Subject: Long-nose pliers for unhooking pike and catfish

Hello,

Our shops and guides need long-nose pliers for taking hooks out of big, toothy fish. The tools we sell now put the angler's fingers near the teeth, and his own hand hides the hook. We want at least 170 mm between the tips and the hand, and a clear view of the tips while he works.

The first 25 mm of the shut nose should measure no more than 12 mm across. It must hold hook wire from 1 to 3 mm and not let it slide while he twists. Sideways shake at the tips: 0.3 mm at most.

A 100 N squeeze should give at least 90 N at the tips, and a panicky 250 N squeeze mustn't leave anything bent. When the hand relaxes, the jaws should open by themselves to 18 mm or more. Shutting them empty should take no more than 5 N.

The pliers live wet in a boat, in fresh and brackish water, and get a rinse and a drop of oil now and then. They shouldn't rust within a season. The grips must be soft, and must meet the REACH limits on phthalates and PAHs for skin contact. Our colours are black with some red showing, and they mustn't wear off as paint does.

Each pair lies flat, as it rests, in our existing tray of 370 × 160 × 15 mm. Please keep it under 380 g.

We expect to sell 20,000 a year and can pay about €11 each ex works. The maker is a hand-tool forge that also moulds its own grips. It has no dipping line.

Regards,
Purchasing, angling tools

The designer's answer:

**Keeping the hand away from the teeth and out of the view**

The brief pulls two ways. Reach wants a long tool in front of the hand, while tip force wants a long lever behind the pivot. The tray caps the total at 370 mm.

I put the pivot 110 mm behind the tips and start the grips 86 mm behind it on one handle and 82 mm on the other. That leaves about 191 mm from the tips to the nearer grip. I could lengthen the jaws to 150 mm and leave the grips where they are. But a squeeze acts about 122 mm from the pivot now, and that would drop to about 97 mm. A 100 N squeeze would then give 97/150 × 100 = 65 N, and the brief asks for 90 N. With 110 mm jaws it gives 122/110 × 100 = 111 N, less a few newtons for whatever opens the jaws.

Straight handles would meet the reach and fit the tray, but they put the fist directly behind the jaws, where the angler looks. So both handles bend to the same side, in the plane in which the jaws open. The palm handle turns 55° from its shank and the finger handle 45.5°. The hand hangs below the jaws, and the eye looks over the long handle's back, which rises about 22 mm above the jaw line with the jaws shut. Because the bends lie in the plane of opening, the tool stays flat for the tray.

**Two halves that cross**

Each half is one piece: jaw, joint disc, shank and handle. They cross at the pivot, so squeezing shuts the jaws. Each is cut to half of the joint's 9.5 mm over a disc 17.5 mm across, which brings both jaws into one plane. A box joint, with one half passing through the other, would resist twisting better. It needs one half opened hot and closed round the other, and the price doesn't allow that labour. The lap joint takes the twist on its flat faces.

The shank is 9 mm deep in the plane of the squeeze and 7 mm thick, with rounded edges. Its section modulus is about 69 mm³. I take the 250 N squeeze at 150 mm from the pivot, low on the palm handle, and count the whole moment: 250 × 150 / 69 = 540 MPa.

The jaw tapers to 3 mm deep and 3.5 mm thick at the tip. That squeeze puts 250 × 150 / 110 = 340 N there. The worst section is about 13 mm further back, with a modulus near 8 mm³: 340 × 13 / 8 = 550 MPa. Beside the joint's disc the heel is only 4.75 mm thick and about 9.3 mm deep: 250 × 150 / (4.75 × 9.3² / 6) = 550 MPa. Steel C45, hardened and tempered to about 45 HRC, yields above 1,000 MPa, so all three have room.

Martensitic stainless steel would rust less, but it costs more to buy and to forge. At €11 I choose C45 with satin nickel plate.

For the wire, I cut 36 cross teeth into each jaw, 1 mm apart and 0.35 mm deep. They bite across a wire that lies along the jaws. The gripping face falls back by 0.3 mm toward the pivot, so the tips meet first. Over the teeth the shut gap is then at most 0.2 mm, and 1 mm wire is held anywhere on them.

**A pivot that is tight but turns**

The tips magnify any looseness at the joint. A plain rivet, hammered up, clamps both halves, and how tightly depends on the blow. I use a stepped rivet. Its 6.94 mm shank runs in the palm half's 7 mm bore, and its shoulder seats on the finger half. The 5 mm tail is spun into a countersink behind that half, so the spinning force goes through the shoulder and can't pinch the palm half.

The rivet is then pressed home until 0.015 mm of end play is left. The palm half can rock over 13.5 mm, from the disc's edge to the far edge of the rivet's head, so the tips move 0.015 × 110 / 13.5 = 0.12 mm each way, or 0.24 mm in all. An end play of 0.02 mm would give 0.33 mm, just over the 0.3 mm asked for. The joint must still turn freely, and one as close as this may hold the jaws back from opening, so that has to be tested at this setting before release. The rivet carries hand and tip forces together, and its tail sees (250 + 340) / 19.6 = 30 MPa in shear.

**Opening by itself**

A coil spring between the shanks would catch hook points and line. I use one leaf of stainless spring steel 301, 6.5 × 0.55 mm. Two bought grooved drive rivets, ISO 8746 2 × 4, hold its root to the palm shank. Its turned-up foot slides on the finger shank, about 55 mm from the pivot. The rivet holes are blind and lie on the side that a squeeze compresses. The modulus there is about 58 mm³. The hand pushes square to the bent handle, which leaves it a lever of about 110 mm to the holes: 250 × 110 / 58 = 470 MPa, less than in the plain shank.

The blade is formed 7° further than it sits, so the foot still presses with the jaws 22 mm apart. I estimate 470 N mm about the pivot with the jaws shut, or 470 / 122 = 3.9 N at the fingers. That has to be tested. With the jaws shut, the foot has slid to about 50 mm from the pivot and presses 46 mm from the blade's knee. The knee then sees about 470 / 50 × 46 / 0.33 = 1,300 MPa, in strip of 1,700 MPa tensile strength. Its fatigue life has to be worked out before release.

**Grips without a dipping line**

Dipped PVC is the usual coat, but there is no dipping line, and soft PVC depends on plasticisers that the REACH limits make awkward. I mould TPE of 60 Shore A over the handles instead. Two colours that can't wear off mean two coats: 1.1 mm of red, then 1 mm of black that stops 7 mm short and leaves a red collar.

A long, bent handle needs pins to centre it in the mould. They leave twelve holes in each red coat, and the black coat fills them and is keyed there. On the palm handle the coats swell on the inner side to bury the spring's root. Both coats end in a step, since a feather edge wouldn't fill.

**Making 20,000 a year**

Cutting the halves from plate would mean milling every taper and rounded edge. At this volume forging dies pay. The parting runs flat through the middle, with 5° of draft. The lap is forged in roughly, as a channel, and the gripping face carries 1.5 mm of stock. Both halves have the same head, so they share milling cutters. Joint, bore, face and teeth are cut while the steel is soft. After hardening only the sides of the head and the flanks of the nose are ground.

The rivet is cold headed. The spring is pierced and cut off from strip and formed on a multi-slide.

**Order of assembly**

1. Lay the palm half on the finger half, put the rivet in, spin its tail and press it home.
2. Set the jaws straight, grind the nose's flanks as a pair, and plate the pair. Oil the joint and work it free.
3. Open the pliers wide, to the 54° stop, and rivet the spring on.
4. Mould the red coats, then the black ones.

**Check against the brief**

- Reach: met, about 191 mm.
- View of the tips: not shown, as the drawing has no hand in it; to be tested with a gloved hand before the bends are fixed.
- Nose: met, under 11 mm across at 25 mm from the tips.
- Wire of 1 to 3 mm: met for the gap; the hold while twisting is to be tested.
- Sideways shake: 0.24 mm in all by the sum, but 0.3 mm allows only 0.018 mm of end play. Whether the press can hold that isn't shown, so each pair must be gauged; that the joint turns freely at this end play is to be tested.
- Tip force: met, about 107 N after the spring's share.
- 250 N squeeze: met, about 550 MPa at the worst section.
- Opening by itself: 22 mm as drawn, and about 26 mm if the joint runs freely; to be tested, since a stiff joint would hold it back. The blade's fatigue life is open.
- Shutting force: estimated at 3.9 N, to be tested.
- Tray: met. At rest the pliers take about 336 × 145 × 11 mm.
- Mass: met, 340 g.
- Rust: to be tested. The joint isn't sealed and depends on its oil, since nickel can't be counted on inside a riveted pair. The plate's thickness must be set first.
- Soft grips: met, 60 Shore A on both handles.
- REACH: to be tested on the chosen TPE.
- Colours: met, moulded through.
- Price: not costed; to be worked out against €11 before release. C45, the shared head cutters, the unground lap and bore and the single leaf spring serve it.

Two weak spots stay open. Held by one handle only, the free joint lets the other half fall to the wide-open stop. And the handles span about 95 mm at rest, which is a stretch for a small hand. The first needs a nearer opening stop that still lets the spring be riveted on. On the second I must ask the buyer whether small hands have to be served.

design.py (build123d, millimetres) builds the pieces and their assembly, and ends with product, the parts list, where each made piece names the folder of its shop programs. Its other words: bodies: what moves as one, the first standing still; joins: how the copies of a body hold; joints: a tree, each at 0 in the pose drawn; holds_by: the pair that keeps a setting, or hand, or load; flexible: thin and springy; stops: copies that meet at the end of a range; followers: pushed along until they touch; order: each copy with the way it comes from, and how far; show: about six seconds of the product at work; stands: false if it is held, hung or bolted down; set: formed after fitting; bends: pressed aside as the other moves; in_place: wound, tied or threaded where it sits; limbs: a latch, tab or flap that bends as part of its piece; yearly: how many are made in a year; spec: the ratings, loads, sizes and flows of such a product.

FILE: design.py
import math
from collections import namedtuple
from functools import cache

from build123d import *


# Both halves have the same head: pivot at the origin, jaw along -x, tip on y = 0, die parting on z = 0.
REST_ANGLE = 11.5  # between the jaws as drawn; in a free-running joint the spring's preload opens them about 2 more
DRAFT = 5

# Joint
JOINT_T = 9.5
DISC_R = 8.75
DISC_GAP = 0.4  # round the other half's disc
CORNER_R = 1.5  # the cutter's radius where the disc meets jaw and heel
SHOULDER_ANGLE, HEEL_ANGLE = 240, 66  # the radial faces that end the opening
HEEL_Y = 1.6  # inner face of the heel
BOSS_R, BOSS_T, BOSS_EDGE = 11.2, 12.5, 1.5  # the disc as forged
LAP_W, LAP_STOCK, LAP_R, LAP_DRAFT = 13, 1.2, 3, 7  # the channel that is forged across it for the lap
LAP_ANGLE = (180 + HEEL_ANGLE) / 2

# Jaw. Rows as forged: x, width, thickness, radius of the back
JAW_L = 110
JAW_RELIEF = 0.3  # the gripping face falls back this far toward the pivot, so that the tips meet first
TAPER_FROM, TIP_T = -58, 3.5  # the ground flanks of the nose
TAPER = math.degrees(math.atan((JOINT_T - TIP_T) / 2 / (JAW_L + TAPER_FROM)))
JAW_ROWS = [(-JAW_L, 3, 4.1, 1.9), (-84, 5.4, 7.1, 3.3), (-58, 7.7, 10, 4), (-39, 9.3, 11.2, 2.9), (-20, 10.1, 11.5, 1.6), (-2, 10.2, 11.5, 1.2)]
FACE_STOCK, FACE_EDGE = 1.5, 1  # forged onto the gripping face
TEETH, FIRST_TOOTH = 36, 1.2
TOOTH_PITCH, TOOTH_DEPTH = 1, 0.35  # 90 degree cross grooves

# Shank and handle. Rows: station along the shank, inner and outer side from its centre line, thickness, inner and outer edge radius
SHANK_Y, SHANK_ANGLE = 3.8, 5.5
SHANK_W, SHANK_T, INNER_R, OUTER_R = 9, 7, 2, 3
SIDE = SHANK_W / 2
HEEL_ROWS = [(1, SIDE, 6.7, 11.5, 1.2, 1.2), (14.5, SIDE, 5.8, 11.5, 1.2, 1.5)]
NECK_ROWS = [HEEL_ROWS[-1], (18, SIDE, 4.9, 8.8, 1.6, 2.6), (22, SIDE, 4.55, 7.4, 1.9, OUTER_R), (27, SIDE, SIDE, SHANK_T, INNER_R, OUTER_R)]
# Stations of the grip's collar and of the first bend; then radius, turn and following straight of each bend
Handle = namedtuple("Handle", "collar first_bend bends")
PALM_HANDLE = Handle(86, 123.5, ((32, -55, 20), (60, 11, 18), (65, -23, 22.5)))
FINGER_HANDLE = Handle(82, 105.5, ((22, 45.5, 59), (35, -26, 8.5)))

# Pivot rivet
HEAD_D, HEAD_EDGE, SEAT_D = 9.5, 0.5, 10
HEAD_H, SEAT_DEPTH = 2, 1.7
BORE_D, TAIL_HOLE_D, SINK_D = 7, 5, 7
NECK_R, BORE_CHAMFER = 0.2, 0.3  # under the head
PIVOT_PLAY, END_PLAY = 0.06, 0.015  # off the journal and under the head, once the rivet is pressed home and the joint worked free
SEAT_Z = JOINT_T / 2 - SEAT_DEPTH

# Leaf spring
LEAF_W, LEAF_T, LEAF_CORNER = 6.5, 0.55, 1  # the strip's section
KNEE_AT, KNEE_ANGLE, KNEE_R = 97, 23.5, 4  # where the blade leaves the shank
CROWN_AT, CROWN_ANGLE = 74, 2  # a second bend, on the bare blade
PRELOAD = 7  # degrees that the free blade is bent further there; inside the coats it has its free shape
FOOT_ANGLE, FOOT_R, FOOT_L = 75, 2.2, 1.2
PIN_AT, PIN_PITCH, ROOT_END = 106, 8, 118  # the spring's first rivet, the step to the second, and its root's end
PIN_D, PIN_L, PIN_HEAD_D, PIN_HEAD_H = 2, 4, 3.7, 1.3  # ISO 8746 grooved drive rivet
PIN_HOLE_D, PIN_DEPTH = 2.1, 4  # through the leaf; depth of the blind holes, on the side of the shank that a squeeze compresses
PAD_SIDE, PAD_FROM, PAD_TO, PAD_END_R = 3.9, 95, 119, 5  # flat for the root
PAD_STOCK, PAD_T, PAD_EDGE = 1, 6.8, 1  # the square-edged pad that is forged on for it
KNEE_CUT, CROWN_CUT = ((KNEE_R + LEAF_T / 2) * math.tan(math.radians(angle / 2)) for angle in (KNEE_ANGLE, CROWN_ANGLE))
ROOT_L = PIN_AT - KNEE_AT - KNEE_CUT  # the straight from the first rivet to the knee
STEM_L = (KNEE_AT - CROWN_AT) / math.cos(math.radians(KNEE_ANGLE)) - KNEE_CUT - CROWN_CUT  # and from there to the second bend

# Grips: two coats of 60 Shore A; these are moulded on in TPE
INNER_WALL, OUTER_WALL, OUTER_LIP = 1.1, 1, 0.9  # they end in steps, since a feather edge wouldn't fill
TONGUE_WALL = 0.8
COLLAR_L = 7  # of inner coat that the outer one leaves bare
SWELL = [0.8, 1.7, 1.6, 1.2, 0.7, 0]  # of the palm grip over the spring's root, from the collar to the bend
TONGUE = [(79, 0), (83, 0.2), (87, 2), (92, 2)]  # station, web between spring and collar
PROPS, PROP_D, PROP_Y = (0.3, 0.63, 0.96), 2.5, 2.8  # the moulds' pins, which centre the handle by its four edges: shares of its length

# Places
MID_Z = SHANK_T / 2 + INNER_WALL + OUTER_WALL
PALM = Location((0, 0, MID_Z), (0, 0, REST_ANGLE / 2))
FINGER = Location((0, 0, MID_Z), (180, 0, REST_ANGLE / 2))
SHANK = Location((0, SHANK_Y, 0), (0, 0, SHANK_ANGLE))
ROOT = SHANK * Location((PIN_AT, -PAD_SIDE, 0))  # on the flat, at the spring's first rivet
PIN_HOLES = [ROOT * Location((x, 0, 0), (90, 0, 0)) for x in (0, PIN_PITCH)]
PINS = [hole * Pos(0, 0, LEAF_T) for hole in PIN_HOLES]
FLANKS = [Plane((TAPER_FROM, 0, side * JOINT_T / 2), z_dir=Vector(0, 0, side).rotate(Axis.Y, -side * TAPER)) for side in (1, -1)]


def tan(degrees):
    return math.tan(math.radians(degrees))


def polar(radius, angle):
    return Vector(radius, 0).rotate(Axis.Z, angle)


def face_y(x):
    """Where the gripping face lies at x."""
    return -JAW_RELIEF * (1 + x / JAW_L)


def section(x, inner, outer, thick, inner_r, outer_r):
    """A rounded bar's section at x, from y = -inner to outer, drafted both ways from the parting."""
    h = thick / 2
    lean = h * tan(DRAFT)
    with BuildSketch(Plane.YZ.offset(x)) as bar:
        Polygon((outer, 0), (outer - lean, h), (lean - inner, h), (-inner, 0), (lean - inner, -h), (outer - lean, -h), align=None)
        for y, radius in ((lean - inner, inner_r), (outer - lean, outer_r)):
            fillet([v for v in bar.vertices() if abs(v.X - y) < 1e-6 and abs(abs(v.Y) - h) < 1e-6], radius)
    return bar.sketch.face()


def round_end(face, way):
    """Closes a bar at this section, toward +x (way 1) or -x (way -1)."""
    upper = face.split(Plane.XY)
    return Solid.revolve(upper, 180, Axis((face.center().X, 0, 0), (0, way, 0)))


def centre_line(handle, start):
    """From a station on the shank through the handle's bends."""
    with BuildLine() as path:
        leg = Line((start, 0), (handle.first_bend, 0))
        for radius, turn, straight in handle.bends:
            bend = JernArc(leg @ 1, leg % 1, radius, turn)
            leg = PolarLine(bend @ 1, straight, direction=bend % 1)
    return path.wire()


def arm(rows, handle):
    """A bar that blends through the rows along the shank, follows the handle's bends and ends round."""
    sections, path = [section(*row) for row in rows], centre_line(handle, rows[-1][0])
    with BuildPart() as bar:
        loft(sections)
        sweep(sections[-1], path)
        with Locations(Plane(path @ 1, x_dir=path % 1, z_dir=(0, 0, 1))):
            add(round_end(section(0, *rows[-1][1:]), 1))
    return SHANK * bar.part


def spring_pad():
    """Squares the inner edges of the palm shank, so that the leaf is seated over its whole width"""
    start, end = (section(x, PAD_SIDE + PAD_STOCK, 0, PAD_T, PAD_EDGE, PAD_EDGE) for x in (PAD_FROM + 1, PAD_TO - 1))
    with BuildPart() as pad:
        extrude(start, end.center().X - start.center().X, dir=(1, 0, 0))
        add([round_end(start, -1), round_end(end, 1)])
    return SHANK * pad.part


@cache
def forging(handle):
    """A half as it leaves the trimming press."""
    jaw = [section(x, width, FACE_STOCK, thick, radius, FACE_EDGE) for x, width, thick, radius in JAW_ROWS]
    heel = [SHANK * section(*row) for row in HEEL_ROWS]
    bar, tip = arm(NECK_ROWS, handle), round_end(jaw[0], -1)
    if handle == PALM_HANDLE:
        bar += spring_pad()
    with BuildPart() as blank:
        with BuildSketch():
            Circle(BOSS_R)
        extrude(amount=BOSS_T / 2, both=True, taper=DRAFT)
        fillet([e for e in blank.edges().filter_by(GeomType.CIRCLE) if abs(e.center().Z) > 1], BOSS_EDGE)
        loft(jaw)
        loft(heel)
        add([tip, bar])
        with BuildSketch(Plane.YZ.rotated((0, 0, LAP_ANGLE))) as channel:
            with Locations((0, -LAP_STOCK)):
                Trapezoid(LAP_W + 2 * BOSS_T * tan(LAP_DRAFT), BOSS_T, 90 - LAP_DRAFT, align=(Align.CENTER, Align.MAX))
            fillet(channel.vertices().group_by(Axis.Y)[-1], LAP_R)
        extrude(amount=2 * BOSS_R, both=True, mode=Mode.SUBTRACT)
    return blank.part


def joint_outline(with_disc):
    """What the cutters leave of jaw and heel: on the disc's side, or on the lap's side, which clears the other disc."""
    far = 300
    radius = DISC_R if with_disc else DISC_R + DISC_GAP
    with BuildSketch() as outline:
        Polygon((0, face_y(0)), (-JAW_L, 0), (-JAW_L, -20), polar(20, SHOULDER_ANGLE), polar(DISC_R / 2, SHOULDER_ANGLE), align=None)
        Polygon((HEEL_Y / tan(HEEL_ANGLE), HEEL_Y), (60, HEEL_Y), (60, -far), (far, -far), (far, far), polar(far, HEEL_ANGLE), align=None)
        Circle(radius, mode=Mode.ADD if with_disc else Mode.SUBTRACT)
        fillet([v for v in outline.vertices() if abs(Vector(v).length - radius) < 1e-6 and abs(v.X - radius) > 1e-6], CORNER_R)
    return outline.sketch


def half(handle):
    """The forging with its sides, flanks, lap, gripping face and teeth cut."""
    blank, disc_side, lap_side = forging(handle), joint_outline(True), joint_outline(False)
    with BuildPart() as piece:
        extrude(disc_side, JOINT_T / 2, dir=(0, 0, 1))
        extrude(lap_side, JOINT_T / 2, dir=(0, 0, -1))
        add(blank, mode=Mode.INTERSECT)
        for flank in FLANKS:
            split(bisect_by=flank, keep=Keep.BOTTOM)
        with BuildSketch():
            with Locations(*[(x, face_y(x)) for x in (FIRST_TOOTH - JAW_L + k * TOOTH_PITCH for k in range(TEETH))]):
                RegularPolygon(TOOTH_DEPTH, 4)
        extrude(amount=JOINT_T, both=True, mode=Mode.SUBTRACT)
    return piece.part


@cache
def make_palm_half():
    cut = half(PALM_HANDLE)
    with BuildPart() as piece:
        add(cut)
        with Locations((0, 0, JOINT_T / 2)):
            CounterBoreHole(BORE_D / 2, SEAT_D / 2, SEAT_DEPTH)
        chamfer(piece.edges(Select.LAST).filter_by(GeomType.CIRCLE).group_by(SortBy.RADIUS)[0].sort_by(Axis.Z)[-1], BORE_CHAMFER)
        with BuildSketch(Plane(SHANK)):  # flat for the spring
            with Locations(((PAD_FROM + PAD_TO) / 2, -PAD_SIDE - PAD_END_R)):
                SlotCenterToCenter(PAD_TO - PAD_FROM, 2 * PAD_END_R)
        extrude(amount=JOINT_T, both=True, mode=Mode.SUBTRACT)
        with Locations(*PIN_HOLES):
            Hole(PIN_D / 2, PIN_DEPTH)
    return piece.part


@cache
def make_finger_half():
    cut = half(FINGER_HANDLE)
    with BuildPart() as piece:
        add(cut)
        with Locations((0, 0, JOINT_T / 2)):  # takes the rivet's tail
            CounterSinkHole(TAIL_HOLE_D / 2, SINK_D / 2, counter_sink_angle=90)
    return piece.part


def make_pivot_rivet():
    """Its shoulder, on z = 0, seats on the finger half, so that spinning the tail can't pinch the palm half."""
    shank, tail, under = (BORE_D - PIVOT_PLAY) / 2, TAIL_HOLE_D / 2, SEAT_Z + END_PLAY
    with BuildPart() as rivet:
        with BuildSketch(Plane.XZ) as profile:
            Polygon((0, -JOINT_T / 2), (SINK_D / 2, -JOINT_T / 2), (tail, SINK_D / 2 - tail - JOINT_T / 2), (tail, 0), (shank, 0),
                    (shank, under), (HEAD_D / 2, under), (HEAD_D / 2, under + HEAD_H), (0, under + HEAD_H), align=None)
            fillet(profile.vertices().group_by(Axis.Y)[-1].sort_by(Axis.X)[-1], HEAD_EDGE)
            fillet(profile.vertices().sort_by_distance((shank, under))[0], NECK_R)
        revolve(axis=Axis.Z)
    return rivet.part


def blade_side(x):
    """How far the blade lies inside the palm shank's centre line at this station."""
    return PAD_SIDE + LEAF_T / 2 + (KNEE_AT - x) * tan(KNEE_ANGLE)


def blade_length():
    """The straight between second bend and foot that brings the foot onto the finger half's shank."""
    slope = KNEE_ANGLE + CROWN_ANGLE
    foot_centre = Vector(CROWN_AT, -blade_side(CROWN_AT)) + polar(FOOT_R + LEAF_T / 2, 90 + slope)  # with no blade at all
    gap = -((FINGER * SHANK).inverse() * PALM * SHANK * Pos(foot_centre)).position.Y - SIDE - FOOT_R - LEAF_T
    return gap / math.sin(math.radians(slope + 2 * SHANK_ANGLE + REST_ANGLE)) - CROWN_CUT


def leaf_bends():
    """From the root to the foot: inner radius, turn and following straight."""
    return [(KNEE_R, KNEE_ANGLE, STEM_L), (KNEE_R, CROWN_ANGLE, blade_length()), (FOOT_R, -FOOT_ANGLE, FOOT_L)]


@cache
def make_leaf_spring():
    """The origin is the first rivet's hole, on the face that lies on the shank."""
    with BuildLine() as path:
        root = leg = Line((ROOT_END - PIN_AT, -LEAF_T / 2), (-ROOT_L, -LEAF_T / 2))
        for radius, turn, straight in leaf_bends():
            bend = JernArc(leg @ 1, leg % 1, radius + LEAF_T / 2, turn)
            leg = PolarLine(bend @ 1, straight, direction=bend % 1)
    with BuildPart() as leaf:
        with BuildSketch(Plane.YZ.offset(ROOT_END - PIN_AT)):
            Rectangle(LEAF_T, LEAF_W, align=(Align.MAX, Align.CENTER))
        sweep(path=path.wire())
        fillet([e for end in (root @ 0, leg @ 1) for e in leaf.faces().sort_by_distance(end)[0].edges().sort_by(SortBy.LENGTH)[:2]], LEAF_CORNER)
        with Locations((0, 0), (PIN_PITCH, 0)):
            Cylinder(PIN_HOLE_D / 2, 4 * LEAF_T, rotation=(90, 0, 0), mode=Mode.SUBTRACT)
    return leaf.part


def make_spring_rivet():
    """A round-head drive rivet; the three grooves, whose ridges grip in the hole, are left off"""
    with BuildPart() as rivet:
        with BuildSketch(Plane.XZ):
            Rectangle(PIN_D, PIN_L, align=(Align.CENTER, Align.MAX))
            with BuildLine():
                dome = SagittaArc((-PIN_HEAD_D / 2, 0), (PIN_HEAD_D / 2, 0), PIN_HEAD_H)
                Line(dome @ 0, dome @ 1)
            make_face()
            split(bisect_by=Plane.YZ)
        revolve(axis=Axis.Z)
    return rivet.part


@cache
def coated(handle, outer):
    """The handle's shape after the inner coat, or after the outer one, which thins toward its edge."""
    swells = SWELL if handle == PALM_HANDLE else [0, 0, 0]
    edge, end = handle.collar + COLLAR_L, handle.first_bend - 1
    stations = [handle.collar, *(edge + (end - edge) * k / (len(swells) - 2) for k in range(len(swells) - 1))]
    rows = []
    for x, swell in list(zip(stations, swells))[outer:]:
        wall = INNER_WALL + outer * (OUTER_LIP + (OUTER_WALL - OUTER_LIP) * (x - edge) / (end - edge))
        rows.append((x, SIDE + wall + swell, SIDE + wall, SHANK_T + 2 * wall, INNER_R + wall - swell / 2, OUTER_R + wall))
    return arm(rows, handle)


def tongue():
    """The inner coat where it runs down the spring."""
    sections, skin = [], LEAF_T / 2 + TONGUE_WALL + 0.1
    for x, web in TONGUE:
        blade = blade_side(x)
        sections.append(section(x, blade + skin, skin + web - blade, LEAF_W + 2 * TONGUE_WALL, TONGUE_WALL, TONGUE_WALL))
    return SHANK * Solid.make_loft([s.outer_wire() for s in sections])


def props(handle):
    """Where the moulds' pins stand. They leave holes in the inner coat, which the outer one fills and is keyed by"""
    path = SHANK * centre_line(handle, handle.collar)
    return [Pos(path @ share + (path % share).rotate(Axis.Z, turn) * PROP_Y) * Cylinder(PROP_D / 2, 60) for share in PROPS for turn in (90, -90)]


def coat(shapes, inside):
    """The layer between these shapes and what it is laid on."""
    with BuildPart() as layer:
        add(shapes)
        for shape in inside:
            add(shape, mode=Mode.SUBTRACT)
    return layer.solids().sort_by(SortBy.VOLUME)[-1]


def palm_steel():
    return [make_palm_half(), ROOT * make_leaf_spring(), *(pin * make_spring_rivet() for pin in PINS)]


def make_palm_undercoat():
    return coat([coated(PALM_HANDLE, False), tongue()], palm_steel() + props(PALM_HANDLE))


def make_finger_undercoat():
    return coat(coated(FINGER_HANDLE, False), [make_finger_half(), *props(FINGER_HANDLE)])


def make_palm_grip():
    return coat(coated(PALM_HANDLE, True), [coated(PALM_HANDLE, False) - props(PALM_HANDLE), make_palm_half()])


def make_finger_grip():
    return coat(coated(FINGER_HANDLE, True), [coated(FINGER_HANDLE, False) - props(FINGER_HANDLE), make_finger_half()])


if __name__ == "__main__":
    assembly = Compound(children=[
        PALM * make_palm_half(),  # Palm half-1
        FINGER * make_finger_half(),  # Finger half-1
        PALM * make_pivot_rivet(),  # Pivot rivet-1
        PALM * ROOT * make_leaf_spring(),  # Leaf spring-1
        *[PALM * pin * make_spring_rivet() for pin in PINS],  # Spring rivet
        PALM * make_palm_undercoat(),  # Palm undercoat-1
        FINGER * make_finger_undercoat(),  # Finger undercoat-1
        PALM * make_palm_grip(),  # Palm grip-1
        FINGER * make_finger_grip(),  # Finger grip-1
    ])

WIDE_OPEN = REST_ANGLE - (360 - SHOULDER_ANGLE - HEEL_ANGLE)
KNEE = PALM * SHANK * Pos(KNEE_AT, -blade_side(KNEE_AT))
KNEE_PRELOAD = round(PRELOAD * blade_length() / (blade_length() + STEM_L), 1)  # the turn at the knee that lifts the foot as far

product = {
    "name": "Long-reach unhooking pliers",
    "yearly": 20000,
    "pieces": {
        "Palm half": {"folder": "palm_half", "material": "steel C45", "finish": "satin nickel steel"},
        "Finger half": {"folder": "finger_half", "material": "steel C45", "finish": "satin nickel steel"},
        "Pivot rivet": {"folder": "pivot_rivet", "material": "cold-heading steel C10C", "finish": "satin nickel steel", "set": True},
        # The strip is EN 10151 1.4310 +C1700
        "Leaf spring": {"folder": "leaf_spring", "material": "stainless spring steel 301", "finish": "stainless steel", "flexible": True},
        "Spring rivet": {"bought": f"grooved drive rivet ISO 8746 {PIN_D}x{PIN_L}", "material": "stainless steel 303", "finish": "stainless steel"},
        "Palm undercoat": {"folder": "palm_undercoat", "material": "TPE", "finish": "#c8202c plastic"},
        "Finger undercoat": {"folder": "finger_undercoat", "material": "TPE", "finish": "#c8202c plastic"},
        "Palm grip": {"folder": "palm_grip", "material": "TPE", "finish": "black rubber"},
        "Finger grip": {"folder": "finger_grip", "material": "TPE", "finish": "black rubber"},
    },
    "bodies": {
        "palm": ["Palm half-1", "Leaf spring-1", "Spring rivet-1", "Spring rivet-2", "Palm undercoat-1", "Palm grip-1"],
        "finger": ["Finger half-1", "Pivot rivet-1", "Finger undercoat-1", "Finger grip-1"],
    },
    "joins": [
        ["Pivot rivet-1", "Finger half-1", "stake"],
        ["Spring rivet-1", "Palm half-1", "press"],
        ["Spring rivet-2", "Palm half-1", "press"],
        ["Palm undercoat-1", "Palm half-1", "overmould"],
        ["Palm undercoat-1", "Leaf spring-1", "overmould"],
        ["Palm grip-1", "Palm undercoat-1", "overmould"],
        ["Finger undercoat-1", "Finger half-1", "overmould"],
        ["Finger grip-1", "Finger undercoat-1", "overmould"],
    ],
    "joints": [{"name": "squeeze", "type": "hinge", "on": "palm", "moves": "finger", "at": [0, 0, MID_Z], "axis": [0, 0, 1],
                "range": [WIDE_OPEN, REST_ANGLE], "holds_by": "hand"}],
    "stops": [{"joint": "squeeze", "at": end, "between": ["Finger half-1", "Palm half-1"]} for end in (WIDE_OPEN, REST_ANGLE)],
    "limbs": [{"name": "blade", "of": "Leaf spring-1", "box": [[-70, -30, -LEAF_W], [KNEE_AT - PIN_AT, 0, LEAF_W]],
               "at": list(KNEE.position), "axis": [0, 0, -1], "range": [-KNEE_PRELOAD, 15]}],
    "followers": [{"joint": "blade", "between": ["blade", "Finger half-1"], "toward": -1}],
    "bends": [["Palm undercoat-1", "blade"]],
    # The riveted pair is set straight, its nose ground, and plated as one, then oiled and worked free.
    "order": [
        {"put": ["Finger half-1"]},
        {"put": ["Palm half-1"], "from": [0, 0, 1], "travel": 30},
        {"put": ["Pivot rivet-1"], "from": [0, 0, 1], "travel": 20},
        {"put": ["Leaf spring-1"], "from": [0, 0, 1], "travel": 20},
        {"put": ["Spring rivet-1", "Spring rivet-2"], "path": [list(polar(2 * PIN_L, SHANK_ANGLE + REST_ANGLE / 2 - 90)), [0, 0, 20]]},
        {"put": ["Palm undercoat-1", "Finger undercoat-1"], "in_place": "poured"},
        {"put": ["Palm grip-1", "Finger grip-1"], "in_place": "poured"},
    ],
    "show": [{"move": {"squeeze": angle}, "seconds": 1} for angle in (REST_ANGLE, 0, -18, REST_ANGLE, REST_ANGLE, 0)],
    "stands": False,  # held in the hand
    "spec": {"size": [335, 140, 11], "grams": 340,  # as drawn, open; 330 long along the shut jaws
             "loads": [{"joint": "squeeze", "newton_metres": 34}, {"joint": "squeeze", "newtons": 300}]},
}
